A robot maker wants us to supply the motor for one main axis of an industrial robot, about 6,000 a year. It's an AC servo motor with a holding brake and an absolute encoder in one body: 1.15 kW, 5.49 N m at 2,000 rpm on a 200 V amplifier, 16 N m for short peaks, 3,000 rpm at most. With the power off it has to hold at least its rated torque. The brake supply is 24 V and can sag to 21.6 V. After a power cut the robot must still know the angle and the number of turns, without homing. The controller gives the encoder 5 V and a 3.6 V battery.

It bolts to the robot's casting with a 130 mm square flange, a 110 mm pilot 3 mm high and four M8 bolts on a 145 mm circle. The shaft end is 14 h6 x 25 with a 5 mm DIN 6885 key and an M5 thread, its tip 41 mm ahead of the mounting face. The pinion on it pushes sideways with 490 N and runs in grease. Around the shaft you may use 15 mm ahead of the face, 65 mm across. Behind the face there's 160 mm, inside the flange's square, except that the lead side may reach 90 mm from the axis. Both leads run forward at least half a metre past the flange and end in the robot's plugs: six poles for power, earth and brake, nine for the encoder. 7 kg at most, IP65 apart from the plugs, class F winding, 40 °C air. Service people must be able to change the encoder without opening the rest.

We're motor makers with our own casting, stamping and winding. Our casting dies open and shut straight, with no side slides, and assembly is a small crew with hand presses and simple guides.

The designer's answer:

**Where the length goes**

The interfaces fix the front of this motor, so the free choices lie in 160 mm behind the mounting face. Into that go two bearings, a winding, a brake and an encoder. The load cases are 5.49 N m continuous, 16 N m peak, 490 N at the middle of the shaft end, and a power cut with the arm hanging on the brake.

I put the lip seal in a 36 mm boss that reaches 11.5 mm ahead of the face, in the room the casting leaves. The front bearing sits behind it, inside the ring of end windings. Placing the winding behind the bearing instead would push everything back 9 mm. The stack runs from 15 to 52 mm, the brake from 67 to 91.5, the rear bearing from 93 to 105, and the encoder fills the rest under a cover that ends at 142.8.

The brake could also sit behind the rear bearing. There its lining dust would share a space with the encoder's glass disc, and the encoder would hang on a stub some 24 mm longer. Between rotor and bearing, the rear bracket's web and a sealed bearing part the two.

The pinion's force acts 35 mm ahead of the front bearing, and the bearings are 92.5 mm apart. The front one carries 490 x 127.5 / 92.5 = 675 N. A 6204 rated at 12.8 kN gives (12,800/675)³ million turns, or 57,000 hours at 2,000 rpm. Its bore follows from an 18 mm seal track that has to pass through it. The 6203 at the rear fixes the shaft axially, and the front ring floats against a wave washer, so heat doesn't shift the brake or encoder.

**Torque from a 37 mm stack**

An induction rotor would make its losses where they can leave only through the shaft and the air gap, so I use permanent magnets: eight poles, twelve teeth, a 70 mm bore. Rated torque then asks 5.49 / (2π x 0.035² x 0.037) = 19 kPa of shear at the bore, which a winding cooled through its housing can give. The magnets are 4 mm thick in the middle, under a 0.3 mm aramid band, which leaves 0.5 mm to run in. They lie in two rows turned 7.5° apart against cogging. Both sintered cores are the same part, one turned over.

One-piece stator sheets would be simpler to handle. But the finished coils stand only about 1 mm apart, and no winding needle can pass 1.12 mm wire through that. So I split the stator into twelve segments of M400-50A, wind each tooth in the open with 46 turns, and slide them together on round dovetails. At 888 sheets a motor, 5.3 million a year, a stamping tool is the only sensible source.

The ring is shrunk into the aluminium housing with 0.1 mm of interference. That grip is gone at 0.1 / (115 x 11.5e-6) = 76 K above room temperature, which a working motor reaches. A 3 mm key therefore takes the torque: 16 N m / 57.5 mm = 278 N, or about 6 MPa on its flank.

Four coils in series give 0.40 Ω a phase. At 7.3 A the copper loses 3 x 7.3² x 0.40 = 64 W cold, nearer 90 W hot. I estimate 5.7 N m at that current with hot magnets and 16.5 N m at 23 A; both need a test bench. From 0.78 N m/A, the line voltage at 3,000 rpm is 0.78/√3 x 314 = 141 V, and about a tenth more with cold magnets, so 200 V covers it at no load; the winding's own drop under load has to be worked out.

**A body from straight-pull dies**

A cast barrel would need 1.5° of draft, which is 2 mm a side over 75 mm, and all of that would have to come out of the bore. I saw the housing from a finned 6063 extrusion instead, which has no draft, and bore it. Its section carries the fins, four tie ribs and a flat for the leads. The front flange and rear bracket are A380 castings drawn along the shaft, with 0.3 to 0.8 mm of stock on their turned faces. Both centre on 115.2 mm registers in the housing, and four M5 x 85 bolts clamp the three together. The cover is drawn from 1.2 mm steel.

The shaft is C45. At the key its sound core is 11 mm, so 16 N m gives 16 x 16,000 / (π x 11³) = 61 MPa.

**Holding with the power off**

Six springs press a steel plate on a phenolic disc that slides on a splined hub. Each is 3.5 mm shorter than free at 15 N/mm, so together they give 315 N. With friction of 0.35 on two faces at 35.5 mm, that holds 2 x 0.35 x 315 x 0.0355 = 7.8 N m. Four springs with worn linings would hold 5.0 N m and fail.

Three spacers set the 0.2 mm air gap. The coil takes 24²/32 = 18 W. Hot and at 21.6 V, I estimate it pulls 340 N at 0.35 mm, where the springs still push 301 N. So the linings may wear 0.15 mm.

**Knowing the angle**

A code disc straight on the motor shaft saves two bearings, but it would have to be centred on the motor, and again at every exchange. I give the encoder its own hollow shaft and two 6801 bearings, and centre the disc on the bench. A key sets its angle, one M4 screw holds it on the shaft, and a 0.3 mm stainless spring stops its body from turning while it gives way to runout. One chip reads the disc. It knows the angle within one turn only, and with the lamp off it's blind, so alone it would lose every turn made in a power cut. Two magnetic latches behind a ring magnet therefore wake a small controller, which counts the turns on the battery. They lie 90° apart, where I estimate a field of 25 mT, and turn over at 3 mT. At 3,000 rpm 5 ms pass from one change to the next, and the latches follow within 1 ms. They draw 2 x 1.5 µA, the sleeping controller 2 µA and the supply switch 2 µA. That makes 7 µA, or 61 mAh for a year without power. A line driver sends angle and turns to the robot.

**Leads and assembly**

The power lead enters a moulded block on the housing's flat. Its phase cores run unbroken to a heavy-copper ring board on the winding, the earth core goes to a lug on bare metal, and the brake cores end in a plug that reaches the brake through a window. The encoder lead leaves through a grommet in the cover. Both are clipped 28 mm behind the mounting face, which gives them room to turn.

Rotor, brake, bracket and rear bearing are built into one cartridge on the bench, away from the stator's pull. The disc goes on its spline loose and in sight, and only the last screws load the springs. The wound housing goes onto the front flange, and the crew lowers the cartridge into it with a guide sleeve on the shaft end, which runs in the flange's throat. The power lead is soldered to the ring board before that, while the housing's rear is open. The tie bolts, lip seal, encoder, cover, lead block and clips follow.

For service, the clips' screw is loosened to give the encoder lead slack, and six screws free the cover. The lead's cores take a turn round the board, so the cover comes off before the plug. Then the centre screw and two outer screws release the encoder.

**Against the brief**

- Rated and peak torque, and speed: to be tested; the estimates are 5.7 and 16.5 N m.
- Holding torque: met by calculation, 7.8 N m new and 7.5 N m worn against 5.49 N m.
- Release at 21.6 V: to be tested. With worn linings the margin is only about 40 N, and the springs' tolerance must be set to fit inside it.
- Angle and turns after a power cut: to be tested. By calculation the turn counter keeps up at 3,000 rpm and draws 7 µA from the battery. Before release its program must be written to the robot controller's protocol, and a power cut be tested.
- Flange, pilot, bolts and shaft end: met. 130 mm square, 109.98 x 3 mm pilot, 9 mm holes on 145 mm, 13.995 x 25 mm shaft end, tip at 41 mm.
- Room: met. 142.8 of 160 mm behind the face, 11.5 of 15 mm ahead of it and 56 of 65 mm across round the shaft, and 79.8 of 90 mm from the axis on the lead side.
- Leads: met, about 0.6 m past the flange.
- Mass: estimated at 6 kg, to be weighed.
- Side force: met by calculation. The front bearing lasts 57,000 hours. At its shoulder the 18 mm shaft bends with 490 x 26.5 x 32 / (π x 18³) = 23 MPa, about 70 with the notch, and C45 endures over 200.
- IP65: to be tested. Gaskets, sealant, rubber bushes and the lip seal close every way in. Whether the seal keeps out the pinion's grease is to be tested too.
- Class F: wire and liners are class F; the winding's temperature in 40 °C air is to be tested.
- Encoder exchange: met, with only the clips' screw loosened and the cover, a plug and three screws undone.
- Hand assembly: not shown. The force that presses the rotor cores on has to be worked out and set against the crew's presses.

Some weak spots stay open. The spline's play lets the braked shaft rock about half a degree, which the robot maker must agree to. The sintered hub is only 2.25 mm thick over its keyway, so its press fit is held to 0.02 mm; the stress there must be calculated before release. The winding has no temperature sensor and relies on the amplifier's overload trip. The robot maker must confirm that this suffices, or a sensor be added. New brake linings mean taking off the encoder, the rear bearing and the bracket.

design.py (build123d, millimetres) builds the pieces and their assembly, and ends with product, the parts list, where each made piece names the folder of its shop programs. Its other words: bodies: what moves as one, the first standing still; joins: how the copies of a body hold; joints: a tree, each at 0 in the pose drawn; after: joints that move first; stops: copies that meet at the end of a range; springs: their two ends; cables: drawn only; order: each copy with the way it comes from, and how far; show: about six seconds of the product at work; stands: false if it is held, hung or bolted down; mounted: what a wall, door or bench holds; part_of: the larger machine; in_place: wound, tied or threaded where it sits; yearly: how many are made in a year; spec: the ratings, loads, sizes and flows of such a product; drives: what moves each axis; tools: tool points with their payload. Part 1 of 3:

FILE: design.py
"""AC servo motor for a robot axis: 1.15 kW, 5.49 N m, 2000 rpm, 200 V, with holding brake and absolute encoder.

The motor's own frame has z along the shaft, from the mounting face to the rear, x toward the leads and y up.
Sizes whose names end in _Z are places in that frame.
"""
import math
from functools import cache

from build123d import *


STOCK = 0.5  # machining stock on die castings
DRAFT = 1.5
LEAD_IN = 0.5
CLEARANCE = {2.5: 2.9, 3: 3.4, 4: 4.5, 5: 5.5}
PITCH = {2.5: 0.45, 3: 0.5, 4: 0.7, 5: 0.8, 6: 1}

# Front flange: the 130 square servo flange, pilot 110 h7, four M8 bolts on 145
FLANGE_W = 130
FLANGE_CORNER_D = 158
FLANGE_T = 8
FLANGE_PARTING, PLATE_STOCK = 4, 0.3  # the plate is the casting's thickest place, and keeps its dense skin
MOUNT_PCD, MOUNT_HOLE = 145, 9
PAD_ANGLES = (32, 54)
JACK_M, JACK_ANGLE = 6, 126  # two threads that jack the motor off its seat
PILOT_D, PILOT_H = 109.98, 3
BOSS_D, BOSS_H = 36, 11.5
BOSS_FOOT_R, BOSS_FOOT_H = 28, 6
SIDE_HOLE, SIDE_HOLE_Z = 2.5, 3.5
SIDE_HOLE_DEPTH = 4
FLANGE_WEB_Z, FLANGE_HUB_R, FLANGE_RIBS, FLANGE_RIB_H = 1, 28, 12, 3  # the ribs lie between the coils
FLANGE_THROAT_D = 26
AXIS_HEIGHT = FLANGE_W / 2

# Housing
HOUSING_Z, HOUSING_L = 9.5, 75
ROOT_D, FIN_D, FIN_W = 120, 128, 3.2
FIN_FIRST, FIN_PITCH, FINS = 52.5, 7.5, 9
RIB_W, RIB_OUT = 9.6, 69.4
TIE_PCD, TIE_ANGLE, TIE_M, TIE_L = 130, 30, 5, 85
FLAT_X, FLAT_W = 65, 44  # the flat that carries the lead block
EXTRUDED_BORE = 113.6
REGISTER_D, SPIGOT_L = 115.2, 3
SPIGOT_D = REGISTER_D - 0.004  # the middle of H7 / k6: the two spigots centre the rotor in the stator

# Rear bracket, heights from its seat on the housing
BRACKET_Z = HOUSING_Z + HOUSING_L
BRACKET_D, BRACKET_T = 128.5, 3.5
BRACKET_RING_D, BRACKET_H = 117.5, 11
BRAKE_SEAT, BRAKE_SEAT_R = 7, 33
SEAT_RELIEF, SEAT_RELIEF_L, SEAT_RELIEF_RAMP = 0.4, 0.6, 0.8  # an undercut, so that the fixed plate's edge clears the seat's corner
REAR_SEAT, REAR_SHOULDER_D, REAR_SHOULDER_T = 8.5, 34, 2.5
POST_R, POST_H = 35, 26.5
RETAINER_R, RETAINER_T = 26, 2

# Cover
COVER_PCD, COVER_SCREWS, COVER_M = 108, 6, 4
GASKET_T, GASKET_FITTED, GASKET_ID = 1.2, 0.8, 96
COVER_STOP_D = 6.2  # pads on the bracket, on which the screws clamp the rim
COVER_Z = BRACKET_Z + BRACKET_H + GASKET_FITTED
COVER_RIM_D, COVER_T, COVER_H = 119.5, 1.2, 46.5
COVER_BASE_D, COVER_END_D = 93.6, 80.2
COVER_END_RADIUS, COVER_RIM_RADIUS = 5, 3
GROMMET_Z, GROMMET_HOLE, GROMMET_D = 128, 13, 20

# Bearings and seal as bore, outside, width: 6204, 6203, 6801 and DIN 3760 A
FRONT_BEARING, REAR_BEARING, ENCODER_BEARING = (20, 47, 14), (17, 40, 12), (12, 21, 5)
SEAL = (18, 30, 7)
FRONT_BEARING_Z, WASHER_ROOM = -0.5, 1.5
SEAT_FLOOR_Z = FRONT_BEARING_Z - WASHER_ROOM
SUPPORT_WASHER = (17, 24, 1.5)  # DIN 988 SS: gives the 6203 its abutment of 21.2 or more
REAR_BEARING_Z = BRACKET_Z + REAR_SEAT
JOURNAL_FIT, SEAT_FIT = 0.008, 0.012  # within k5 and H7

# Stator: 12 segments, each tooth with 46 turns of 1.12 wire in six layers; 0.40 ohm a phase
SLOTS, FIRST_TOOTH = 12, 15
STATOR_D, STATOR_BORE = 115, 70
STACK_Z, STACK_L, LAMINATION_T = 15, 37, 0.5
LAYERS = round(STACK_L / LAMINATION_T)
TOOTH_W, SHOE_W, SHOE_X, YOKE_X = 10, 14.6, 37.5, 50
TONGUE_R, TONGUE_D, TONGUE_OUT, TONGUE_PLAY = 54.6, 2.2, 0.7, 0.01  # a round dovetail, which slides in along the shaft
PILOT_HOLE_X, PILOT_HOLE = 53.3, 2.5
LINER_T, LINER_RADIUS, LINER_LIP, LINER_FLAP = 0.25, 0.5, 3.2, 13
LINER_LAP = 2.3  # the liner stands so far out of the stack, and lies on the insulator's foot
LINER_L = STACK_L + 2 * LINER_LAP
FOOT_H, DRUM_H, DRUM_RADIUS, INSULATOR_H = 2.5, 3.5, 0.9, 10.5
PEG_X, PEG_D, PEG_H = 51.2, 1.9, 2.4
COIL_X, COIL_BUILD = 37.85, (4.4, 5.4, 6.4)
COIL_STEP = (YOKE_X - LINER_T - COIL_X) / len(COIL_BUILD)
WIRE_D, TAIL, TAIL_OUT = 1.12, (48, 8), 0.6
# The housing goes on at 140 C with retaining compound. Near 100 C its grip is used up, so the segments interlock and a key takes the torque
SHRINK_FIT = 0.1
HOUSING_BORE = STATOR_D - SHRINK_FIT
STATOR_KEY = (3, 3, 36, 1.2)  # width, height, length, depth in the stack
STATOR_KEY_X = STATOR_D / 2 - STATOR_KEY[3]
HOUSING_KEYWAY = STATOR_KEY_X + STATOR_KEY[1] + 0.03

# Connection ring
BOARD_T = 1.6
RING_Z = STACK_Z + STACK_L + INSULATOR_H
RING_OD, RING_ID, RING_PEG_HOLE = 112, 76, 2.2
TAIL_HOLE, PHASE_HOLE = 1.4, 1.9
PHASE_R, PHASE_ANGLES = 52.6, (-60, -30, 0)

# Rotor: 8 poles in two rows, staggered against cogging
POLES, STAGGER = 8, 7.5
MAGNETIC_GAP, BAND_T = 0.8, 0.3
MAGNET_T, MAGNET_EDGE, MAGNET_W = 4, 1.6, 21.4
MAGNET_R = STATOR_BORE / 2 - MAGNETIC_GAP
CORE_R, CORE_L, CORE_BORE = MAGNET_R - MAGNET_T, STACK_L / 2, 22
CORE_RIB_W, CORE_RIB_H = 1.6, 0.8
CORE_PRESS = 0.03

# Brake: 6 springs of 52 N hold 7.8 N m. The coil, 24 V 18 W, lifts them until wear has opened the gap to 0.35.
# The magnet lies toward the winding, and the fixed plate flat on the bracket
BRAKE_D, BRAKE_BORE, BRAKE_L = 98, 39, 15
POCKET_R, POCKET_DEPTH = (27.5, 40), 11
BRAKE_SCREW_R, SPACER_ANGLE, BRAKE_M, BRAKE_THREAD = 44, 60, 4, 8
SPRINGS, SPRING_R, SPRING_ANGLE = 6, 44.5, 30
SPRING_D, SPRING_WIRE, SPRING_FREE, SPRING_COILS = 5.6, 1, 15.7, 7
SPRING_POCKET, SPRING_DEPTH = 6, 12
BRAKE_LEAD_HOLE, BRAKE_SPOT_D, BRAKE_SPOT_X = 4, 10, 47.6
BRAKE_SOCKET, BRAKE_PLUG_L = (6.4, 7.4, 5.8), 17  # depth, width, height; the plug stands out of the housing's window, where a gripper takes it
BRAKE_GAP = 0.2
PRESSURE_T, DISC_T, FIXED_T, FIXED_BORE = 3.8, 3.5, 1.8, 52
LINING_R, LINING_STOCK = (31, 40), 0.2
SPACER_D, SPACER_BORE, NOTCH_PLAY = 7, 4.2, 0.1
SPACER_L = DISC_T + PRESSURE_T + BRAKE_GAP
BOBBIN_WALL, BOBBIN_L = 0.9, 10.6
SPLINE_TEETH, SPLINE_ROOT, SPLINE_TIP, SPLINE_LEAD_IN = 18, 16.8, 18.9, 0.7
FLANK_PLAY, TIP_PLAY = 0.06, 0.15
HUB_Z, HUB_L, HUB_TEETH_L, HUB_COLLAR_D, HUB_BORE = 79, 11, 5, 30, 20
HUB_PRESS = 0.02  # lighter than the cores' fit, since the sintered collar is thin over its keyway
FIXED_Z = BRACKET_Z + BRAKE_SEAT - FIXED_T
DISC_Z = FIXED_Z - DISC_T
PRESSURE_Z = DISC_Z - PRESSURE_T
BRAKE_Z = PRESSURE_Z - BRAKE_GAP  # the magnet's pole face

# Encoder, heights from the pads that lie on its wing mount
WING_Z, WING_T = BRACKET_Z + POST_H, 0.3
WING_D, WING_W, WING_FRAME, WING_HUB_R, WING_PAD = 80, 58, (23, 19), 15, 8  # the frame's window, as half sizes
WING_BEAM, WING_SLOT, WING_REACH = 1.2, 2, 20
ENCODER_Z = WING_Z + WING_T
BASE_D, BASE_FACE, BASE_FLOOR, BASE_NOSE_D, BASE_NOSE_L, BASE_LIP_D = 54, 0.8, 3.4, 25, 1, 19
BASE_SEAT, BASE_SCREW_R = 0.5, 18
BASE_RIM_R, BASE_BOSS_D = (BASE_D / 2 - 3, BASE_D / 2 - 0.5), 6.4  # the bare rim and bosses on which the board is clamped
BEARING_SPREAD, SPREADER_BORE, SPREADER_D = 2, 12.1, 14.4  # a spacer between the inner rings, and a wave washer between the outer ones
BASE_HUB_H = BASE_SEAT + 2 * ENCODER_BEARING[2] + BEARING_SPREAD
READ_R, READ_ANGLE = 18, 90  # all tracks are read on this one radius
LAMP_SHELF, LAMP_HOLE, LAMP_FLANGE_T = 8.5, 4.75, 0.5
CODE_AT, CODE_D, CODE_BORE, CODE_T = BASE_HUB_H + 2, 42, 14, 1.5
CODE_FLANGE_D, CODE_FLANGE_T = 24, 1.5
CODE_RELIEF_D, CODE_RELIEF_W = 13.5, 1  # an undercut, so that the glass lies flat on the flange
TURN_MAGNET_D, TURN_MAGNET_T = 22, 1.5
SLEEVE_TOP = CODE_AT + CODE_T + TURN_MAGNET_T
CENTRE_WASHER_T = 1.6
OPTICAL_GAP, GRATING_T, SENSOR_W, SENSOR_T = 0.8, 0.5, 4, 0.9  # the light is parallel, and reads through any gap from 0.3 to 1.3
BOARD_AT = CODE_AT + CODE_T + OPTICAL_GAP + GRATING_T + SENSOR_T
BOARD_D, BOARD_BORE, BOARD_SCREW_R, BOARD_SCREW_HOLE = 59, 13, 25.5, 2.7
DOWEL_D, DOWEL_L, DOWEL_DEPTH, DOWEL_HOLE, DOWEL_ANGLE = 2, 6, 4, 2.05, 120
SOCKET_AT, BOARD_SOCKET, BOARD_PLUG_L = (-10, -15), (4, 12, 4.25), 5.7  # JST GH, 7 poles
LAMP_PAD_R, LAMP_PAD_ANGLES, LAMP_PAD_HOLE = 28, (84, 96), 0.7
TURN_SENSOR_R, TURN_SENSOR_ANGLES = 9, (45, 135)  # over the middle of the turn magnet's ring, a quarter turn apart
TURN_SENSOR, TURN_COUNTER, LINE_DRIVER, SUPPLY_SWITCH = (2.9, 2.4, 1.1), (5, 5, 0.9), (3, 4.9, 1.1), (3, 6.4, 1.1)
TURN_COUNTER_AT, LINE_DRIVER_AT, SUPPLY_SWITCH_AT = (-17, 2), (17, 2), (10, 17)

# Shaft: the end is 14 h6 x 25 with a DIN 6885 key
TIP_Z, END_D, END_L, END_BLEND = -41, 13.995, 25, 1
END_KEY = (5, 5, 20, 3)  # width, height, length, depth in the shaft
END_M, END_THREAD = 5, 12
CORE_KEY, HUB_KEY, STUB_KEY = (6, 6, 32, 3.5), (6, 6, 10, 3.5), (2, 2, 6, 1.2)
KEY_PRESS, KEY_PLAY = 0.02, 0.03  # keyways P9 in the shaft, D10 in the hubs
COLLAR_D, RELIEVED_D = 27, 21.9
STUB_D, STUB_Z, STUB_END_Z, STUB_M, STUB_THREAD = 8, 107.5, 127, 4, 11
BEARING_CLIP, SLEEVE_CLIP = (17, 16.2, 1), (12, 11.5, 1)  # DIN 471: shaft, groove, thickness
SUPPORT_Z = REAR_BEARING_Z - SUPPORT_WASHER[2]
SHAFT_STEPS = (  # diameter, from, to
    (END_D, TIP_Z, TIP_Z + END_L),
    (SEAL[0] - 0.02, TIP_Z + END_L, SEAT_FLOOR_Z),
    (FRONT_BEARING[0] + JOURNAL_FIT, SEAT_FLOOR_Z, FRONT_BEARING_Z + FRONT_BEARING[2]),
    (COLLAR_D, FRONT_BEARING_Z + FRONT_BEARING[2], STACK_Z),
    (CORE_BORE + CORE_PRESS, STACK_Z, STACK_Z + STACK_L + 1),
    (RELIEVED_D, STACK_Z + STACK_L + 1, HUB_Z),
    (HUB_BORE + HUB_PRESS, HUB_Z, SUPPORT_Z),
    (REAR_BEARING[0] + JOURNAL_FIT, SUPPORT_Z, STUB_Z),
    (STUB_D - 0.02, STUB_Z, STUB_END_Z),
)
CLIP_GROOVE_Z = REAR_BEARING_Z + REAR_BEARING[2]
SHAFT_KEYS = ((CORE_KEY, STACK_Z + STACK_L / 2), (HUB_KEY, HUB_Z + HUB_L / 2), (STUB_KEY, STUB_Z + 4.5))
SLEEVE_FOOT = STUB_Z - ENCODER_Z

# Leads. The block's own frame stands on the housing's flat, with its x along the shaft
POWER_D, SIGNAL_D = 7, 5.5
BLOCK_Z, BLOCK_L, BLOCK_W, BLOCK_H, BLOCK_WALL = 66.5, 35, 30, 14, 2
BLOCK_SCREW_Y, BLOCK_EAR_R, BLOCK_EAR_T = 18.3, 3.7, 5
BLOCK_GASKET_T, BLOCK_GASKET_FITTED = 1, 0.8
ENTRY_H, ENTRY_D = 6, 9
BUSH_BORE, GROMMET_BORE = POWER_D - 0.2, SIGNAL_D - 0.5  # both seal on their leads
CORE_D, BRAKE_CORE_D = 2.2, 1.4
LEAD_HOLE, LEAD_HOLE_AT = 9, (-6.2, 74.5)  # for the phase cores, at y and z
WINDOW_D, WINDOW_AT = 11, (5.8, 75)  # the brake's plug goes in through this
FLAT_WALL = 8.2  # at the lead hole
EARTH_AT, EARTH_TURN, EARTH_M, LUG_T, LOCK_WASHER_T = (7.7, 58), 195, 4, 0.8, 0.5
CLIP_WASHER = (4.3, 9, 0.8)
CLIP_AT, CLIP_T, CLIP_W = (-10, 33), 1.2, 10  # 28 from the mounting face, in which the leads can turn away from it
POWER_CLIP, SIGNAL_CLIP = (6.3, 10), (4.8, -9)  # loop, and its place beside the screw
LEAD_X = FLAT_X + BLOCK_GASKET_FITTED + ENTRY_H
POWER_PLUG_AT, POWER_PLUG_ANGLE, POWER_PLUG = (-287, 33), 40, (27, 20.3, 14)  # Universal MATE-N-LOK, 6 poles
SIGNAL_PLUG_AT, SIGNAL_PLUG = (-305, -6), (22, 14, 14)  # Mini-Universal MATE-N-LOK, 9 poles


def polar(r, angle):
    return r * math.cos(math.radians(angle)), r * math.sin(math.radians(angle))


def angles(count, first=0):
    return [first + 360 * k / count for k in range(count)]


def circle_of(r, count, first=0):
    return [polar(r, a) for a in angles(count, first)]


TIE_HOLES = circle_of(TIE_PCD / 2, 4, TIE_ANGLE)
MOUNT_HOLES = circle_of(MOUNT_PCD / 2, 4, 45)
JACK_HOLES = circle_of(MOUNT_PCD / 2, 2, JACK_ANGLE)
COVER_HOLES = circle_of(COVER_PCD / 2, COVER_SCREWS, 30)
RETAINER_HOLES = circle_of(RETAINER_R, 3)
POSTS = circle_of(POST_R, 2, 90)
SPACERS = circle_of(BRAKE_SCREW_R, 3, SPACER_ANGLE)
SPRING_POCKETS = circle_of(SPRING_R, SPRINGS, SPRING_ANGLE)
BASE_SCREWS = circle_of(BASE_SCREW_R, 2)
BOARD_SCREWS = circle_of(BOARD_SCREW_R, 3, 30)
DOWELS = circle_of(BOARD_SCREW_R, 2, DOWEL_ANGLE)
READER = polar(READ_R, READ_ANGLE)
TEETH = angles(SLOTS, FIRST_TOOTH)
FLAT_THREADS = ((3, BLOCK_SCREW_Y, BLOCK_Z), (3, -BLOCK_SCREW_Y, BLOCK_Z), (4, *CLIP_AT))  # thread, y, z; blind, since they lie outside the seal
FLAT_THREAD, FLAT_RUNOUT = 5.5, 2  # depth, and pitches drilled under it


def outline(points, plane=Plane.XY):
    """A sketch through corners (u, v), or (u, v, radius) where a corner is rounded."""
    with BuildSketch(plane) as sketch:
        with BuildLine():
            Polyline([p[:2] for p in points], close=True)
        make_face()
        for u, v, radius in (p for p in points if len(p) == 3):
            fillet(sketch.vertices().sort_by_distance((u, v, 0))[0], radius)
    return sketch.sketch


def half_section(points):
    """The sketch that is revolved about z, through corners (r, z)."""
    return outline(points, Plane.XZ)


def annulus(inner, outer, z0, z1):
    return half_section([(inner, z0), (outer, z0), (outer, z1), (inner, z1)])


def sector(inner, outer, first, last, z=0):
    with BuildSketch(Plane.XY.offset(z)) as sketch:
        with BuildLine():
            ThreePointArc([polar(outer, a) for a in (first, (first + last) / 2, last)])
            ThreePointArc([polar(inner, a) for a in (first, (first + last) / 2, last)])
            Line(polar(inner, first), polar(outer, first))
            Line(polar(inner, last), polar(outer, last))
        make_face()
    return sketch.sketch


def drill_point(d):
    return d / 2 / math.tan(math.radians(70))


def blind_hole(d, depth, thread=0, thread_depth=0):
    """A drilled hole from z = 0 downward, with its thread drawn at the major diameter."""
    mouth = [(thread / 2, 0), (thread / 2, -thread_depth), (d / 2, -thread_depth)] if thread else [(d / 2, 0)]
    with BuildPart() as hole:
        revolve(half_section([(0, 0), *mouth, (d / 2, -depth), (0, -depth - drill_point(d))]), Axis.Z)
    return hole.part


def tapped_hole(m, depth, runout=3):
    return blind_hole(m - PITCH[m], depth + runout * PITCH[m], m, depth)


def keyed_bore(d, key, stock=0):
    """A hub's bore with its DIN 6885 keyway toward +y."""
    width, height, _, depth = key
    with BuildSketch() as sketch:
        Circle(d / 2 - stock)
        Rectangle(width + KEY_PLAY, d / 2 + height - depth + 0.25, align=(Align.CENTER, Align.MIN))
        fillet(sketch.vertices().group_by(Axis.Y)[-1], width / 24)
    return sketch.sketch


def spline(flank_play=0, tip_play=0):
    """The brake hub's 30 degree spline, grown by the play at its flanks, and at its tips and roots."""
    pitch = 360 / SPLINE_TEETH

    def half(r):
        share = (r - SPLINE_ROOT) / (SPLINE_TIP - SPLINE_ROOT)
        return (0.35 - 0.2 * share) * pitch + math.degrees(flank_play / math.cos(math.radians(30)) / r)

    root, tip = SPLINE_ROOT + tip_play, SPLINE_TIP + tip_play
    return outline([polar(r, a + side * half(r)) for a in angles(SPLINE_TEETH) for r, side in ((root, -1), (tip, -1), (tip, 1), (root, 1))])


def with_lugs(d):
    """A disc with the four lugs of the tie bolts."""
    with BuildSketch() as sketch:
        Circle(d / 2)
        with PolarLocations(RIB_OUT - 6, 4, TIE_ANGLE):
            Rectangle(12, RIB_W)
    return sketch.sketch


# ---------------------------------------------------------------- frame

@cache
def flange_casting():
    top, hub_end = HOUSING_Z + PLATE_STOCK, FRONT_BEARING_Z + FRONT_BEARING[2]
    spigot, spigot_end = SPIGOT_D / 2 + STOCK, HOUSING_Z + SPIGOT_L + STOCK
    seal, seal_floor, seat = SEAL[1] / 2, SEAL[2] - BOSS_H - STOCK, FRONT_BEARING[1] / 2
    with BuildPart() as raised:  # what stands proud of the plate: the housing's seat and the bolt pads
        Cylinder(FLANGE_CORNER_D, 2 * FLANGE_T)
        extrude(Pos(0, 0, FLANGE_T) * with_lugs(BRACKET_D), amount=3, taper=2 * DRAFT)
        for a in angles(4):
            extrude(sector(ROOT_D / 2, FLANGE_CORNER_D, a + PAD_ANGLES[0], a + PAD_ANGLES[1], FLANGE_T), amount=3, dir=(0, 0, 1), taper=2 * DRAFT)
    with BuildPart() as casting:
        with BuildSketch(Plane.XY.offset(FLANGE_PARTING), mode=Mode.PRIVATE) as plate:
            Rectangle(FLANGE_W, FLANGE_W)
            Circle(FLANGE_CORNER_D / 2, mode=Mode.INTERSECT)
        extrude(plate.sketch, amount=top - FLANGE_PARTING, taper=DRAFT)
        extrude(plate.sketch, amount=-PLATE_STOCK - FLANGE_PARTING, taper=DRAFT)
        add(raised.part, mode=Mode.INTERSECT)
        Cylinder(spigot - 1, 4 * top, mode=Mode.SUBTRACT)
        revolve(half_section([
            (seal - 0.3, -BOSS_H - STOCK), (BOSS_D / 2 + 0.4, -BOSS_H - STOCK), (BOSS_D / 2 + 0.6, -BOSS_FOOT_H - 0.3, 1.5),
            (BOSS_FOOT_R, -PILOT_H - STOCK), (PILOT_D / 2 + 0.4, -PILOT_H - STOCK), (PILOT_D / 2 + 0.6, -PLATE_STOCK), (spigot + 0.1, -PLATE_STOCK),
            (spigot + 0.1, top), (spigot - 0.1, spigot_end), (spigot - 2.6, spigot_end), (spigot - 3, FLANGE_WEB_Z, 2),
            (FLANGE_HUB_R + 0.3, FLANGE_WEB_Z, 2), (FLANGE_HUB_R - 0.4, hub_end), (seat - 0.3, hub_end), (seat - 0.8, SEAT_FLOOR_Z + STOCK),
            (FLANGE_THROAT_D / 2 - 0.3, SEAT_FLOOR_Z + STOCK), (FLANGE_THROAT_D / 2 - 0.6, seal_floor), (seal - 0.6, seal_floor)]), Axis.Z)
        with BuildSketch(Plane.XY.offset(FLANGE_WEB_Z)):
            with PolarLocations((FLANGE_HUB_R + spigot - 3) / 2, FLANGE_RIBS):
                Rectangle(spigot - FLANGE_HUB_R, 3)
        extrude(amount=FLANGE_RIB_H, taper=2 * DRAFT)
    return casting.part


# What the lathe leaves, as (r, z) from the mouth of each cut inward
FLANGE_FRONT = [(BOSS_D / 2 - LEAD_IN, -BOSS_H), (BOSS_D / 2, LEAD_IN - BOSS_H), (BOSS_D / 2, -BOSS_FOOT_H), (BOSS_FOOT_R, -PILOT_H),
                (PILOT_D / 2 - LEAD_IN, -PILOT_H), (PILOT_D / 2, LEAD_IN - PILOT_H), (PILOT_D / 2, 0), (FLANGE_CORNER_D / 2 + 1, 0)]
FLANGE_REAR = [(SPIGOT_D / 2 - LEAD_IN, HOUSING_Z + SPIGOT_L), (SPIGOT_D / 2, HOUSING_Z + SPIGOT_L - LEAD_IN), (SPIGOT_D / 2, HOUSING_Z), (FLANGE_CORNER_D / 2 + 1, HOUSING_Z)]
FLANGE_SEAT = [((FRONT_BEARING[1] + SEAT_FIT) / 2 + LEAD_IN, FRONT_BEARING_Z + FRONT_BEARING[2]), ((FRONT_BEARING[1] + SEAT_FIT) / 2, FRONT_BEARING_Z + FRONT_BEARING[2] - LEAD_IN),
               ((FRONT_BEARING[1] + SEAT_FIT) / 2, SEAT_FLOOR_Z), (FLANGE_THROAT_D / 2, SEAT_FLOOR_Z), (FLANGE_THROAT_D / 2, SEAL[2] - BOSS_H - 1)]
FLANGE_SEAL_BORE = [(SEAL[1] / 2 + LEAD_IN, -BOSS_H), (SEAL[1] / 2, 1 - BOSS_H), (SEAL[1] / 2, SEAL[2] - BOSS_H), (FLANGE_THROAT_D / 2 - 1, SEAL[2] - BOSS_H)]


def turned_off(profile, start, far):
    """All that lies beyond a turned outer profile, from radius start outward and up to the height far."""
    return half_section([(start, far), (start, profile[0][1]), *profile, (profile[-1][0], far)])


def bored_out(profile):
    return half_section([(0, profile[0][1]), *profile, (0, profile[-1][1])])


def make_front_flange():
    with BuildPart() as flange:
        add(flange_casting())
        revolve(turned_off(FLANGE_FRONT, 0, -2 * BOSS_H), Axis.Z, mode=Mode.SUBTRACT)
        revolve(turned_off(FLANGE_REAR, SPIGOT_D / 2 - 5, 2 * HOUSING_Z), Axis.Z, mode=Mode.SUBTRACT)
        revolve(bored_out(FLANGE_SEAT), Axis.Z, mode=Mode.SUBTRACT)
        revolve(bored_out(FLANGE_SEAL_BORE), Axis.Z, mode=Mode.SUBTRACT)
        with Locations(MOUNT_HOLES):
            Hole(MOUNT_HOLE / 2)
        with Locations(TIE_HOLES):
            Hole(TIE_M / 2)
        with Locations(JACK_HOLES):
            Hole(JACK_M / 2)
        with Locations([Plane((*polar(FLANGE_W / 2, a), SIDE_HOLE_Z), z_dir=(*polar(1, a), 0)) for a in angles(4)]):
            add(blind_hole(SIDE_HOLE, SIDE_HOLE_DEPTH), mode=Mode.SUBTRACT)
    return flange.part


@cache
def housing_section():
    fins = [a + FIN_FIRST + k * FIN_PITCH for a in angles(4) for k in range(FINS)]
    beside_flat = [a for a in fins if polar(FIN_D / 2, a)[0] < 0 or abs(polar(FIN_D / 2, a)[1]) > FLAT_W / 2 + 6]
    with BuildSketch() as section:
        add(with_lugs(ROOT_D))
        with Locations([Rot(0, 0, a) * Pos(FIN_D / 2, 0) for a in beside_flat]):
            Rectangle(6, FIN_W, align=(Align.MAX, Align.CENTER))
        with Locations((FLAT_X, 0)):
            Rectangle(12, FLAT_W, align=(Align.MAX, Align.CENTER))
        fillet(section.vertices(), 0.5)
        Circle(EXTRUDED_BORE / 2, mode=Mode.SUBTRACT)
    return section.sketch


HOUSING_FRONT_BORE = [(REGISTER_D / 2 + LEAD_IN, 0), (REGISTER_D / 2, LEAD_IN), (REGISTER_D / 2, SPIGOT_L + 0.5), (EXTRUDED_BORE / 2 - 0.5, SPIGOT_L + 0.5)]
HOUSING_STATOR_BORE = [(REGISTER_D / 2 + LEAD_IN, HOUSING_L), (REGISTER_D / 2, HOUSING_L - 1), (REGISTER_D / 2, HOUSING_L - SPIGOT_L - 0.5), (HOUSING_BORE / 2, HOUSING_L - SPIGOT_L - 1.5),
                       (HOUSING_BORE / 2, STACK_Z - HOUSING_Z), (EXTRUDED_BORE / 2 - 0.5, STACK_Z - HOUSING_Z)]


def make_housing():
    with BuildPart() as housing:
        extrude(housing_section(), amount=HOUSING_L)
        revolve(bored_out(HOUSING_FRONT_BORE), Axis.Z, mode=Mode.SUBTRACT)
        revolve(bored_out(HOUSING_STATOR_BORE), Axis.Z, mode=Mode.SUBTRACT)
        with BuildSketch():  # the stator's keyway, where the flat thickens the wall
            Rectangle(HOUSING_KEYWAY, STATOR_KEY[0] + KEY_PLAY, rotation=FIRST_TOOTH, align=(Align.MIN, Align.CENTER))
        extrude(amount=HOUSING_L, mode=Mode.SUBTRACT)
        with Locations(TIE_HOLES):
            Hole(CLEARANCE[TIE_M] / 2)
        for m, y, z in FLAT_THREADS:
            with Locations(Plane.YZ.offset(FLAT_X).location * Pos(y, z - HOUSING_Z)):
                add(tapped_hole(m, FLAT_THREAD, FLAT_RUNOUT), mode=Mode.SUBTRACT)
        for d, y, z in ((EARTH_M, *EARTH_AT), (LEAD_HOLE, *LEAD_HOLE_AT), (WINDOW_D, *WINDOW_AT)):
            with Locations(Plane.YZ.offset(FLAT_X).location * Pos(y, z - HOUSING_Z)):
                Hole(d / 2, 14)
    return housing.part


@cache
def bracket_casting():
    top, hub_end, seat = BRACKET_H, REAR_SEAT + REAR_BEARING[2] + STOCK, REAR_BEARING[1] / 2
    spigot, spigot_end, ring = SPIGOT_D / 2 + STOCK, -SPIGOT_L - STOCK, BRACKET_RING_D / 2
    web_front, web_rear = BRAKE_SEAT + 0.3, BRACKET_H - 0.4
    with BuildPart() as casting:
        extrude(Pos(0, 0, -STOCK) * with_lugs(BRACKET_D), amount=BRACKET_T + STOCK, taper=DRAFT)
        Cylinder(spigot - 1, 4 * top, mode=Mode.SUBTRACT)
        revolve(half_section([
            (spigot - 3, spigot_end), (spigot - 0.1, spigot_end), (spigot + 0.1, -STOCK), (ring + 2, -STOCK), (ring + 2, BRACKET_T),
            (ring + 0.1, BRACKET_T, 0.8), (ring - 0.15, top), (BRAKE_SEAT_R + 1, top), (BRAKE_SEAT_R, web_rear), (seat + 4.5, web_rear, 1.5),
            (seat + 4.2, hub_end), (seat - 0.3, hub_end), (seat - 0.7, REAR_SEAT + STOCK), (REAR_SHOULDER_D / 2 - 0.3, REAR_SEAT + STOCK),
            (REAR_SHOULDER_D / 2 - 0.5, REAR_SEAT - REAR_SHOULDER_T), (seat + 3, REAR_SEAT - REAR_SHOULDER_T), (seat + 3.3, web_front, 0.8), (BRAKE_SEAT_R, web_front),
            (BRAKE_SEAT_R + 1, BRAKE_SEAT - STOCK), (spigot - 3.5, BRAKE_SEAT - STOCK, 1.5)]), Axis.Z)
        with BuildSketch(Plane.XY.offset(BRAKE_SEAT)):  # bosses of the cover screws; they also centre the brake
            with PolarLocations(BRAKE_D / 2 + 3.9, COVER_SCREWS, 30):
                Circle(4.6)
        extrude(amount=spigot_end - BRAKE_SEAT, taper=DRAFT)
        with BuildSketch(Plane.XY.offset(top)):
            with Locations(COVER_HOLES):
                Circle(COVER_STOP_D / 2)
        extrude(amount=GASKET_FITTED + STOCK, taper=2 * DRAFT)
        with BuildSketch(Plane.XY.offset(web_rear)):
            with Locations(RETAINER_HOLES):
                Circle(3.7)
        extrude(amount=hub_end - web_rear, taper=DRAFT)
        with BuildSketch(Plane.XY.offset(web_rear)):
            with Locations(POSTS):
                Circle(3.9)
        extrude(amount=POST_H + STOCK - web_rear, taper=DRAFT)
    return casting.part


BRACKET_FRONT = [(SPIGOT_D / 2 - LEAD_IN, -SPIGOT_L), (SPIGOT_D / 2, LEAD_IN - SPIGOT_L), (SPIGOT_D / 2, 0), (RIB_OUT + 1, 0)]
BRACKET_BRAKE_BORE = [(BRAKE_D / 2 + LEAD_IN, -SPIGOT_L), (BRAKE_D / 2, LEAD_IN - SPIGOT_L), (BRAKE_D / 2, BRAKE_SEAT - SEAT_RELIEF_L - SEAT_RELIEF_RAMP),
                      (BRAKE_D / 2 + SEAT_RELIEF, BRAKE_SEAT - SEAT_RELIEF_L), (BRAKE_D / 2 + SEAT_RELIEF, BRAKE_SEAT), (BRAKE_SEAT_R, BRAKE_SEAT)]
BRACKET_SEAT = [((REAR_BEARING[1] + SEAT_FIT) / 2 + LEAD_IN, REAR_SEAT + REAR_BEARING[2]), ((REAR_BEARING[1] + SEAT_FIT) / 2, REAR_SEAT + REAR_BEARING[2] - LEAD_IN),
                ((REAR_BEARING[1] + SEAT_FIT) / 2, REAR_SEAT), (REAR_SHOULDER_D / 2, REAR_SEAT), (REAR_SHOULDER_D / 2, REAR_SEAT - 4)]
COVER_THREAD, POST_THREAD = 10, 7


def make_rear_bracket():
    hub_end = REAR_SEAT + REAR_BEARING[2]
    with BuildPart() as bracket:
        add(bracket_casting())
        revolve(turned_off(BRACKET_FRONT, BRAKE_SEAT_R, -2 * SPIGOT_L), Axis.Z, mode=Mode.SUBTRACT)
        revolve(half_section([*BRACKET_BRAKE_BORE, (BRAKE_SEAT_R, -SPIGOT_L)]), Axis.Z, mode=Mode.SUBTRACT)
        revolve(annulus(BRAKE_D / 2, RIB_OUT, COVER_Z - BRACKET_Z, hub_end), Axis.Z, mode=Mode.SUBTRACT)
        revolve(annulus(0, RETAINER_R + 4.5, hub_end, POST_H), Axis.Z, mode=Mode.SUBTRACT)
        revolve(annulus(0, RIB_OUT, POST_H, POST_H + 1), Axis.Z, mode=Mode.SUBTRACT)
        revolve(bored_out(BRACKET_SEAT), Axis.Z, mode=Mode.SUBTRACT)
        with Locations(TIE_HOLES):
            Hole(CLEARANCE[TIE_M] / 2)
        with Locations(RETAINER_HOLES):
            Hole(3 / 2)
        with Locations([(*p, BRACKET_H) for p in SPACERS]):
            CounterSinkHole(CLEARANCE[BRAKE_M] / 2, 4.5, counter_sink_angle=90)
        with Locations([(*p, COVER_Z - BRACKET_Z) for p in COVER_HOLES]):
            add(tapped_hole(COVER_M, COVER_THREAD), mode=Mode.SUBTRACT)
        with Locations([(*p, POST_H) for p in POSTS]):
            add(tapped_hole(3, POST_THREAD), mode=Mode.SUBTRACT)
    return bracket.part


def make_bearing_retainer():
    with BuildPart() as retainer:
        with BuildSketch() as plate:
            Circle(RETAINER_R - 2)
            with Locations(RETAINER_HOLES):
                Circle(5)
            fillet(plate.vertices().filter_by(lambda v: math.hypot(v.X, v.Y) < RETAINER_R), 2)
            Circle(REAR_SHOULDER_D / 2, mode=Mode.SUBTRACT)
            with Locations(RETAINER_HOLES):
                Circle(CLEARANCE[3] / 2, mode=Mode.SUBTRACT)
        extrude(amount=RETAINER_T)
    return retainer.part


def cover_face(inside, rim=COVER_RIM_D / 2):
    """The cover's inner or outer face as (r, z, radius), from the rim to the axis."""
    t = COVER_T * inside
    return [(rim, COVER_T - t), (COVER_BASE_D / 2 - t * 0.87, COVER_T - t, COVER_RIM_RADIUS + t), (COVER_END_D / 2 - t * 0.87, COVER_H - t, COVER_END_RADIUS - t), (0, COVER_H - t)]


@cache
def cover_shell():
    with BuildPart() as shell:
        revolve(half_section([*cover_face(False), *cover_face(True)[::-1]]), Axis.Z)
    return shell.part


def make_cover():
    with BuildPart() as cover:
        add(cover_shell())
        with Locations(COVER_HOLES):
            Hole(CLEARANCE[COVER_M] / 2)
        with BuildSketch(Plane.YZ):
            with Locations((0, GROMMET_Z - COVER_Z)):
                Circle(GROMMET_HOLE / 2)
        extrude(amount=COVER_RIM_D, mode=Mode.SUBTRACT)
    return cover.part


def make_cover_gasket():
    with BuildPart() as gasket:
        with BuildSketch():
            Circle(COVER_RIM_D / 2)
            Circle(GASKET_ID / 2, mode=Mode.SUBTRACT)
            with Locations(COVER_HOLES):
                Circle(COVER_STOP_D / 2 + 0.1, mode=Mode.SUBTRACT)
        extrude(amount=GASKET_T)
    return gasket.part


# ---------------------------------------------------------------- stator

def make_stator_lamination():
    half, bore, flank, shoe = 180 / SLOTS, STATOR_BORE / 2, TOOTH_W / 2, SHOE_W / 2
    tip = math.sqrt(bore ** 2 - shoe ** 2)
    side = [(tip, shoe), (SHOE_X - shoe + flank, shoe), (SHOE_X, flank), (YOKE_X, flank), (YOKE_X, YOKE_X * math.tan(math.radians(half))), polar(STATOR_D / 2, half)]
    with BuildPart() as lamination:
        with BuildSketch() as segment:
            with BuildLine():
                Polyline(side)
                mirror(about=Plane.XZ)
                ThreePointArc((tip, shoe), (bore, 0), (tip, -shoe))
                ThreePointArc([polar(STATOR_D / 2, a) for a in (half, 0, -half)])
            make_face()
            fillet(segment.vertices().filter_by(lambda v: abs(abs(v.Y) - flank) < 0.01), LINER_RADIUS + LINER_T)
            with Locations(Rot(0, 0, half) * Pos(TONGUE_R, TONGUE_OUT)):
                Circle(TONGUE_D / 2)
            with Locations(Rot(0, 0, -half) * Pos(TONGUE_R, TONGUE_OUT)):
                Circle(TONGUE_D / 2 + TONGUE_PLAY, mode=Mode.SUBTRACT)
            with Locations((STATOR_KEY_X, 0)):  # the winder holds each stack by this notch, and one takes the key
                Rectangle(STATOR_KEY[1], STATOR_KEY[0] + KEY_PLAY, align=(Align.MIN, Align.CENTER), mode=Mode.SUBTRACT)
            with Locations((PILOT_HOLE_X, 0)):
                Circle(PILOT_HOLE / 2, mode=Mode.SUBTRACT)
        extrude(amount=LAMINATION_T)
    return lamination.part


def make_tooth_insulator():
    flank, front, back = TOOTH_W / 2, SHOE_X - 1.9, YOKE_X + 2.5
    side = [(front, flank + SHOE_X - front), (SHOE_X, flank), (YOKE_X, flank), (YOKE_X, 12), (back, 12, 0.6), (PILOT_HOLE_X + 1.4, 3, 1)]
    shoulder = Plane.XY.offset(FOOT_H)
    with BuildPart() as insulator:
        # The foot carries the tooth's outline on, so that the liners lap over the seam
        extrude(outline([*side, *((x, -y, *radius) for x, y, *radius in side[::-1])]), amount=FOOT_H, dir=(0, 0, 1))
        with BuildSketch(Plane.YZ.offset(SHOE_X - 1)) as drum:  # the coil's end is wound over this; it caps the liners' edges
            with Locations((0, FOOT_H)):
                Trapezoid(2 * (flank + LINER_T), DRUM_H - FOOT_H, 90 - DRAFT, align=(Align.CENTER, Align.MIN))
            fillet(drum.vertices().group_by(Axis.Y)[-1], DRUM_RADIUS)
        extrude(amount=YOKE_X - SHOE_X + 2)
        for x0, x1, y, height in ((front, COIL_X - 0.1, 8.6, INSULATOR_H - 2), (YOKE_X - 0.2, back, 12, INSULATOR_H)):  # the coil's cheeks
            extrude(outline([(x0, -y, 0.6), (x1, -y, 0.6), (x1, y, 0.6), (x0, y, 0.6)], shoulder), amount=height - FOOT_H, taper=1)
        with BuildSketch(Plane.XY.offset(INSULATOR_H)):  # carries the connection ring
            with Locations((PEG_X, 0)):
                Circle(PEG_D / 2)
        extrude(amount=PEG_H, taper=2)
        with BuildSketch():  # goes into the stack's pilot hole
            with Locations((PILOT_HOLE_X, 0)):
                Circle(PILOT_HOLE / 2 - 0.1)
        extrude(amount=-1.5, taper=4)
    return insulator.part


# The liner's legs as length and heading: on the shoe, the flank and the yoke, and the flap that is folded over the wound coil to part it from the next phase
LINER_BACK = YOKE_X * math.tan(math.pi / SLOTS) - TOOTH_W / 2 - 0.05
LINER_LEGS = ((LINER_LIP, -45), (YOKE_X - SHOE_X, 0), (LINER_BACK, 90), (LINER_FLAP, 180 + 180 / SLOTS))


def make_slot_liner():
    outer = [Vector(SHOE_X, TOOTH_W / 2) - Vector(polar(*LINER_LEGS[0]))]
    for leg in LINER_LEGS:
        outer.append(outer[-1] + Vector(polar(*leg)))
    headings = [heading for _, heading in LINER_LEGS]
    inner = [p + Vector(polar(LINER_T / math.cos(math.radians((b - a) / 2)), 90 + (a + b) / 2)) for p, a, b in zip(outer, [headings[0], *headings], [*headings, headings[-1]])]
    folded = lambda points, radius: [(p.X, p.Y, radius) if 0 < k < len(LINER_LEGS) else (p.X, p.Y) for k, p in enumerate(points)]
    with BuildPart() as liner:
        extrude(outline([*folded(outer, LINER_RADIUS + LINER_T), *folded(inner, LINER_RADIUS)[::-1]]), amount=LINER_L / 2, both=True)
    return liner.part


def make_coil():
    # The turns and their varnish are drawn as one body
    width, length = TOOTH_W + 2 * LINER_T, STACK_L + 2 * DRUM_H
    with BuildPart() as coil:
        for k, build in enumerate(COIL_BUILD):
            with BuildSketch(Plane.YZ.offset(COIL_X + k * COIL_STEP)):
                RectangleRounded(width + 2 * build, length + 2 * build, build + DRUM_RADIUS)
                RectangleRounded(width, length, DRUM_RADIUS, mode=Mode.SUBTRACT)
            extrude(amount=COIL_STEP)
        chamfer(coil.faces().sort_by(Axis.X)[-1].inner_wires()[0].edges(), LINER_RADIUS)
        with BuildSketch():  # start and end of the wire, up through the connection ring
            with Locations(TAIL, (TAIL[0], -TAIL[1])):
                Circle(WIRE_D / 2)
        extrude(amount=STACK_L / 2 + INSULATOR_H + BOARD_T + TAIL_OUT)
    return coil.part


def make_connection_ring():
    with BuildPart() as ring:
        with BuildSketch():
            Circle(RING_OD / 2)
            Circle(RING_ID / 2, mode=Mode.SUBTRACT)
            with PolarLocations(PEG_X, SLOTS, FIRST_TOOTH):
                Circle(RING_PEG_HOLE / 2, mode=Mode.SUBTRACT)
            with PolarLocations(TAIL[0], SLOTS, FIRST_TOOTH):
                with Locations((0, TAIL[1]), (0, -TAIL[1])):
                    Circle(TAIL_HOLE / 2, mode=Mode.SUBTRACT)
            with Locations([polar(PHASE_R, a) for a in PHASE_ANGLES]):
                Circle(PHASE_HOLE / 2, mode=Mode.SUBTRACT)
        extrude(amount=BOARD_T)
    return ring.part


# ---------------------------------------------------------------- rotor

def shaft_profile():
    """The shaft's outline as (r, z) from the tip to the encoder end, with a lead-in on every step."""
    points = []
    for k, (d, z0, z1) in enumerate(SHAFT_STEPS):
        before, after = (SHAFT_STEPS[j][0] if 0 <= j < len(SHAFT_STEPS) else 0 for j in (k - 1, k + 1))
        first, last = (0 if d - other < 1 else 0.3 if d - other < 3.5 or d == COLLAR_D else LEAD_IN for other in (before, after))
        points += [(d / 2 - first, z0), (d / 2, z0 + first)] if first else [(d / 2, z0)]
        points += [(d / 2, z1 - last), (d / 2 - last, z1)] if last else [(d / 2, z1)]
    return points


def shaft_radius(z):
    return next(d / 2 for d, z0, z1 in SHAFT_STEPS if z0 <= z < z1)


def make_shaft():
    with BuildPart() as shaft:
        profile = [(*p, END_BLEND) if p == (END_D / 2, TIP_Z + END_L) else p for p in shaft_profile()]
        revolve(half_section([(0, TIP_Z), *profile, (0, STUB_END_Z)]), Axis.Z)
        d, groove, t = BEARING_CLIP
        revolve(annulus(groove / 2, d, CLIP_GROOVE_Z, CLIP_GROOVE_Z + t + 0.1), Axis.Z, mode=Mode.SUBTRACT)
        open_keyway = (END_KEY[0], END_KEY[1], 2 * END_KEY[2] + END_KEY[0], END_KEY[3])
        for (width, height, length, depth), z in ((open_keyway, TIP_Z), *SHAFT_KEYS):
            with BuildSketch(Plane((0, shaft_radius(z) - depth, z), x_dir=(0, 0, 1), z_dir=(0, 1, 0))):
                SlotOverall(length, width - KEY_PRESS)
            extrude(amount=height, mode=Mode.SUBTRACT)
        with Locations((0, 0, STUB_END_Z)):
            add(tapped_hole(STUB_M, STUB_THREAD), mode=Mode.SUBTRACT)
        with Locations(Pos(0, 0, TIP_Z) * Rot(180, 0, 0)):
            add(tapped_hole(END_M, END_THREAD), mode=Mode.SUBTRACT)
    return shaft.part


POLE_ANGLES = angles(POLES, 90 + STAGGER / 2)  # half the stagger off the keyway, so that the second core is the first one turned over


def core_section():
    """The ribs space the magnets."""
    with BuildSketch() as section:
        Circle(CORE_R)
        with PolarLocations(CORE_R, POLES, POLE_ANGLES[0] + 180 / POLES):
            Rectangle(2 * CORE_RIB_H, CORE_RIB_W)
    return section.sketch


def chamfered_mouths(d, length, lead_in=LEAD_IN):
    """The lead-ins at both ends of a sintered bore; each ends in a flat, so that its punch has no feather edge."""
    mouth = [(0, 0), (d / 2 + 0.1 + lead_in, 0), (d / 2 + 0.1, lead_in), (d / 2 - 1, lead_in)]
    return half_section([*mouth, *((r, length - z) for r, z in mouth[::-1])])


def make_rotor_core():
    with BuildPart() as core:
        extrude(core_section(), amount=CORE_L)
        extrude(keyed_bore(CORE_BORE, CORE_KEY), amount=CORE_L, mode=Mode.SUBTRACT)
        revolve(chamfered_mouths(CORE_BORE, CORE_L), Axis.Z, mode=Mode.SUBTRACT)
    return core.part


def make_magnet():
    y = MAGNET_W / 2
    foot, edge = (math.sqrt(r ** 2 - y ** 2) for r in (CORE_R, CORE_R + MAGNET_EDGE))
    with BuildPart() as magnet:
        with BuildSketch():
            with BuildLine():
                ThreePointArc((foot, y), (CORE_R, 0), (foot, -y))
                ThreePointArc((edge, y), (MAGNET_R, 0), (edge, -y))
                Line((foot, y), (edge, y))
                Line((foot, -y), (edge, -y))
            make_face()
        extrude(amount=CORE_L)
    return magnet.part


def tube(inner, outer, length):
    with BuildPart() as part:
        revolve(annulus(inner / 2, outer / 2, 0, length), Axis.Z)
    return part.part


def make_retaining_band():
    return tube(2 * MAGNET_R, 2 * (MAGNET_R + BAND_T), STACK_L)


# ---------------------------------------------------------------- brake

BRAKE_OUTSIDE = [(BRAKE_D / 2 - 0.025 - LEAD_IN, BRAKE_L), (BRAKE_D / 2 - 0.025, BRAKE_L - LEAD_IN), (BRAKE_D / 2 - 0.025, 0)]
BRAKE_LEAD_MOUTH = Plane((BRAKE_SPOT_X, -WINDOW_AT[0], BRAKE_Z - WINDOW_AT[1]), z_dir=(1, 0, 0)).location  # under the housing's window, once the body is turned over


def make_brake_body():
    with BuildPart() as body:
        revolve(half_section([(BRAKE_BORE / 2, 0), (BRAKE_BORE / 2, BRAKE_L - LEAD_IN), (BRAKE_BORE / 2 + LEAD_IN, BRAKE_L), *BRAKE_OUTSIDE]), Axis.Z)
        revolve(annulus(*POCKET_R, 0, POCKET_DEPTH), Axis.Z, mode=Mode.SUBTRACT)
        with Locations(SPRING_POCKETS):
            Hole(SPRING_POCKET / 2, SPRING_DEPTH)
        with Locations([Pos(*p) * Rot(180, 0, 0) for p in SPACERS]):
            add(tapped_hole(BRAKE_M, BRAKE_THREAD), mode=Mode.SUBTRACT)
        with Locations(BRAKE_LEAD_MOUTH):
            Cylinder(BRAKE_SPOT_D / 2, 3, align=(Align.CENTER, Align.CENTER, Align.MIN), mode=Mode.SUBTRACT)
            Hole(BRAKE_LEAD_HOLE / 2, 10)
    return body.part

BOBBIN_R = (POCKET_R[0] + 0.15, POCKET_R[1] - 0.3)
BOBBIN_GROOVE = [(BOBBIN_R[1], BOBBIN_WALL - 0.1), (BOBBIN_R[0] + BOBBIN_WALL + 0.1, BOBBIN_WALL + 0.05),
                 (BOBBIN_R[0] + BOBBIN_WALL + 0.1, BOBBIN_L - BOBBIN_WALL - 0.05), (BOBBIN_R[1], BOBBIN_L - BOBBIN_WALL + 0.1)]
BRAKE_COIL_R = BOBBIN_R[1] - 0.4


def make_brake_bobbin():
    inner, outer = BOBBIN_R
    with BuildPart() as bobbin:
        revolve(half_section([(inner + 0.1, 0), (outer, 0), *BOBBIN_GROOVE, (outer, BOBBIN_L), (inner + 0.1, BOBBIN_L), (inner, BOBBIN_L / 2)]), Axis.Z)
    return bobbin.part


def make_brake_coil():
    # The turns are drawn as one body, and the resin that pots them is left out
    with BuildPart() as coil:
        revolve(half_section(BOBBIN_GROOVE), Axis.Z)
        Cylinder(BRAKE_COIL_R, 2 * BOBBIN_L, mode=Mode.INTERSECT)
    return coil.part


def make_brake_spring():
    return tube(SPRING_D - 2 * SPRING_WIRE, SPRING_D, SPRING_DEPTH + BRAKE_GAP)


def make_pressure_plate():
    with BuildPart() as plate:
        with BuildSketch() as blank:
            Circle(BRAKE_D / 2 - 0.5)
            with PolarLocations(BRAKE_SCREW_R + 5, len(SPACERS), SPACER_ANGLE):  # notches that ride on the spacers
                SlotCenterToCenter(10, SPACER_D + NOTCH_PLAY, mode=Mode.SUBTRACT)
            fillet(blank.vertices().filter_by(lambda v: math.hypot(v.X, v.Y) > BRAKE_SCREW_R + 2 and abs(v.Y) > 0.1), 2)
            Circle(BRAKE_BORE / 2, mode=Mode.SUBTRACT)
        extrude(amount=PRESSURE_T)
    return plate.part


def make_fixed_plate():
    with BuildPart() as plate:
        with BuildSketch():
            Circle(BRAKE_D / 2 - 0.05)
            Circle(FIXED_BORE / 2, mode=Mode.SUBTRACT)
            with Locations(SPACERS):
                Circle(CLEARANCE[BRAKE_M] / 2, mode=Mode.SUBTRACT)
        extrude(amount=FIXED_T)
    return plate.part


def friction_blank(stock):
    """The disc as moulded, with stock on both linings and a lead-in on every flank of its teeth."""
    inner, outer = LINING_R
    web, front, rear = 0.4, -stock, DISC_T + stock
    with BuildPart() as blank:
        revolve(half_section([(0, web), (inner - 1, web), (inner + 0.5, front), (outer, front), (outer - 0.1, rear), (inner + 0.5, rear), (inner - 1, DISC_T - web), (0, DISC_T - web)]), Axis.Z)
        extrude(spline(FLANK_PLAY, TIP_PLAY), amount=DISC_T, mode=Mode.SUBTRACT)
        loft([Pos(0, 0, web) * spline(FLANK_PLAY + 0.35, TIP_PLAY + 0.35), Pos(0, 0, web + LEAD_IN) * spline(FLANK_PLAY, TIP_PLAY)], ruled=True, mode=Mode.SUBTRACT)
    return blank.part


def make_friction_disc():
    """Both linings are faced, since the disc's thickness sets the brake's air gap."""
    with BuildPart() as disc:
        add(friction_blank(LINING_STOCK))
        revolve(annulus(0, BRAKE_D, 0, DISC_T), Axis.Z, mode=Mode.INTERSECT)
    return disc.part


def hub_blank(stock):
    """The hub as sintered, with stock in its bore. The teeth enter the disc at z = 0, where their tips are chamfered."""
    land = SPLINE_TIP - 0.2
    with BuildPart() as hub:
        extrude(spline(), amount=HUB_TEETH_L)
        revolve(half_section([(land - SPLINE_LEAD_IN, 0), (land, SPLINE_LEAD_IN), (land + 1, SPLINE_LEAD_IN), (land + 1, 0)]), Axis.Z, mode=Mode.SUBTRACT)
        Cylinder(HUB_COLLAR_D / 2, HUB_L, align=(Align.CENTER, Align.CENTER, Align.MIN))
        extrude(keyed_bore(HUB_BORE, HUB_KEY, stock), amount=HUB_L, mode=Mode.SUBTRACT)
        revolve(chamfered_mouths(HUB_BORE, HUB_L, 0.3), Axis.Z, mode=Mode.SUBTRACT)
    return hub.part


def make_brake_hub():
    return hub_blank(0)


def make_brake_spacer():
    return tube(SPACER_BORE, SPACER_D, SPACER_L)


# ---------------------------------------------------------------- encoder

def lamp_block(width, inner, outer, z0, z1):
    """A drafted block on the lamp's radius."""
    with BuildPart() as block:
        with BuildSketch(Plane.XY.offset(z0)):
            with PolarLocations((inner + outer) / 2, 1, READ_ANGLE):
                RectangleRounded(outer - inner, width, 1)
        extrude(amount=z1 - z0, taper=DRAFT)
    return block.part


def lamp_recess():
    """The room for the lamp's leads, cored from the front of the encoder base."""
    return lamp_block(9, 14.2, BASE_D / 2 + 3, 0, LAMP_SHELF)


@cache
def base_casting():
    rim, seat, wall = BOARD_AT + STOCK, ENCODER_BEARING[1] / 2, BASE_D / 2
    with BuildPart() as casting:
        revolve(half_section([
            (BASE_LIP_D / 2 - 0.5, -BASE_NOSE_L - STOCK), (BASE_NOSE_D / 2 + 0.4, -BASE_NOSE_L - STOCK), (BASE_NOSE_D / 2 + 0.55, BASE_FACE), (wall, BASE_FACE),
            (BASE_RIM_R[1], rim), (BASE_RIM_R[0], rim), (wall - 3.6, BASE_FLOOR, 1), (seat + 3.4, BASE_FLOOR, 1), (seat + 3, BASE_HUB_H),
            (seat - 0.3, BASE_HUB_H), (seat - 0.7, BASE_SEAT + STOCK), (BASE_LIP_D / 2 - 0.3, BASE_SEAT + STOCK)]), Axis.Z)
        add(lamp_block(14, seat + 1, wall - 2, BASE_FLOOR - 1, BASE_HUB_H))
        with BuildSketch(Plane.XY.offset(BASE_FACE)):
            with Locations(BOARD_SCREWS + DOWELS):
                Circle(BASE_BOSS_D / 2)
        extrude(amount=rim - BASE_FACE, taper=DRAFT)
        with BuildSketch(Plane.XY.offset(BASE_FLOOR - 1)):
            with Locations(BASE_SCREWS):
                SlotOverall(13, 6.6)
        extrude(amount=BASE_HUB_H - BASE_FLOOR + 1, taper=DRAFT)
        with BuildSketch(Plane.XY.offset(BASE_FACE)):  # pads, which leave the wing mount's beams free
            with Locations(BASE_SCREWS):
                Circle(3.3)
        extrude(amount=-BASE_FACE - STOCK, taper=2 * DRAFT)
        add(lamp_recess(), mode=Mode.SUBTRACT)
    return casting.part


BASE_FRONT = [(BASE_NOSE_D / 2 - 0.3, -BASE_NOSE_L), (BASE_NOSE_D / 2, 0.3 - BASE_NOSE_L), (BASE_NOSE_D / 2, 0), (BOARD_D / 2, 0)]
BASE_BORE = [((ENCODER_BEARING[1] + SEAT_FIT) / 2 + 0.3, BASE_HUB_H), ((ENCODER_BEARING[1] + SEAT_FIT) / 2, BASE_HUB_H - 0.3),
             ((ENCODER_BEARING[1] + SEAT_FIT) / 2, BASE_SEAT), (BASE_LIP_D / 2, BASE_SEAT), (BASE_LIP_D / 2, -BASE_NOSE_L - 1)]
BASE_THREAD, DOWEL_DRILL = 6, 1.8


def make_encoder_base():
    with BuildPart() as base:
        add(base_casting())
        revolve(turned_off(BASE_FRONT, 0, -2 * BASE_NOSE_L), Axis.Z, mode=Mode.SUBTRACT)
        revolve(annulus(0, BOARD_D, BOARD_AT, BOARD_AT + 1), Axis.Z, mode=Mode.SUBTRACT)
        revolve(bored_out(BASE_BORE), Axis.Z, mode=Mode.SUBTRACT)
        with Locations((*READER, BASE_HUB_H)):
            Hole(LAMP_HOLE / 2, 5)
        with Locations([(*p, BOARD_AT) for p in DOWELS]):
            add(blind_hole(DOWEL_DRILL, DOWEL_DEPTH + 1, DOWEL_D, DOWEL_DEPTH), mode=Mode.SUBTRACT)
        with Locations([(*p, BOARD_AT) for p in BOARD_SCREWS]):
            add(tapped_hole(2.5, BASE_THREAD), mode=Mode.SUBTRACT)
        with Locations([Pos(*p) * Rot(180, 0, 0) for p in BASE_SCREWS]):
            add(tapped_hole(3, BASE_THREAD), mode=Mode.SUBTRACT)
    return base.part


JOURNAL_R = (ENCODER_BEARING[0] + JOURNAL_FIT) / 2
SLEEVE_FRONT = [(JOURNAL_R - 0.3, SLEEVE_FOOT), (JOURNAL_R, SLEEVE_FOOT + 0.3), (JOURNAL_R, BASE_HUB_H), (JOURNAL_R + 1.2, BASE_HUB_H),
                (JOURNAL_R + 1.2, CODE_AT - CODE_FLANGE_T), (CODE_FLANGE_D / 2, CODE_AT - CODE_FLANGE_T), (CODE_FLANGE_D / 2, CODE_AT)]
SLEEVE_REAR = [(CODE_BORE / 2 - 0.35, SLEEVE_TOP), (CODE_BORE / 2 - 0.05, SLEEVE_TOP - 0.3), (CODE_BORE / 2 - 0.05, CODE_AT)]


def make_encoder_shaft():
    d, groove, t = SLEEVE_CLIP
    with BuildPart() as sleeve:
        revolve(half_section([(STUB_D / 2, SLEEVE_FOOT + LEAD_IN), (STUB_D / 2 + LEAD_IN, SLEEVE_FOOT), *SLEEVE_FRONT, *SLEEVE_REAR[::-1], (STUB_D / 2, SLEEVE_TOP)]), Axis.Z)
        revolve(annulus(groove / 2, d, BASE_SEAT - t - 0.1, BASE_SEAT), Axis.Z, mode=Mode.SUBTRACT)
        revolve(annulus(CODE_RELIEF_D / 2, CODE_BORE / 2, CODE_AT, CODE_AT + CODE_RELIEF_W), Axis.Z, mode=Mode.SUBTRACT)
        extrude(keyed_bore(STUB_D, STUB_KEY), amount=SLEEVE_TOP, both=True, mode=Mode.SUBTRACT)
    return sleeve.part


def make_encoder_spacer():
    return tube(SPREADER_BORE, SPREADER_D, BEARING_SPREAD)
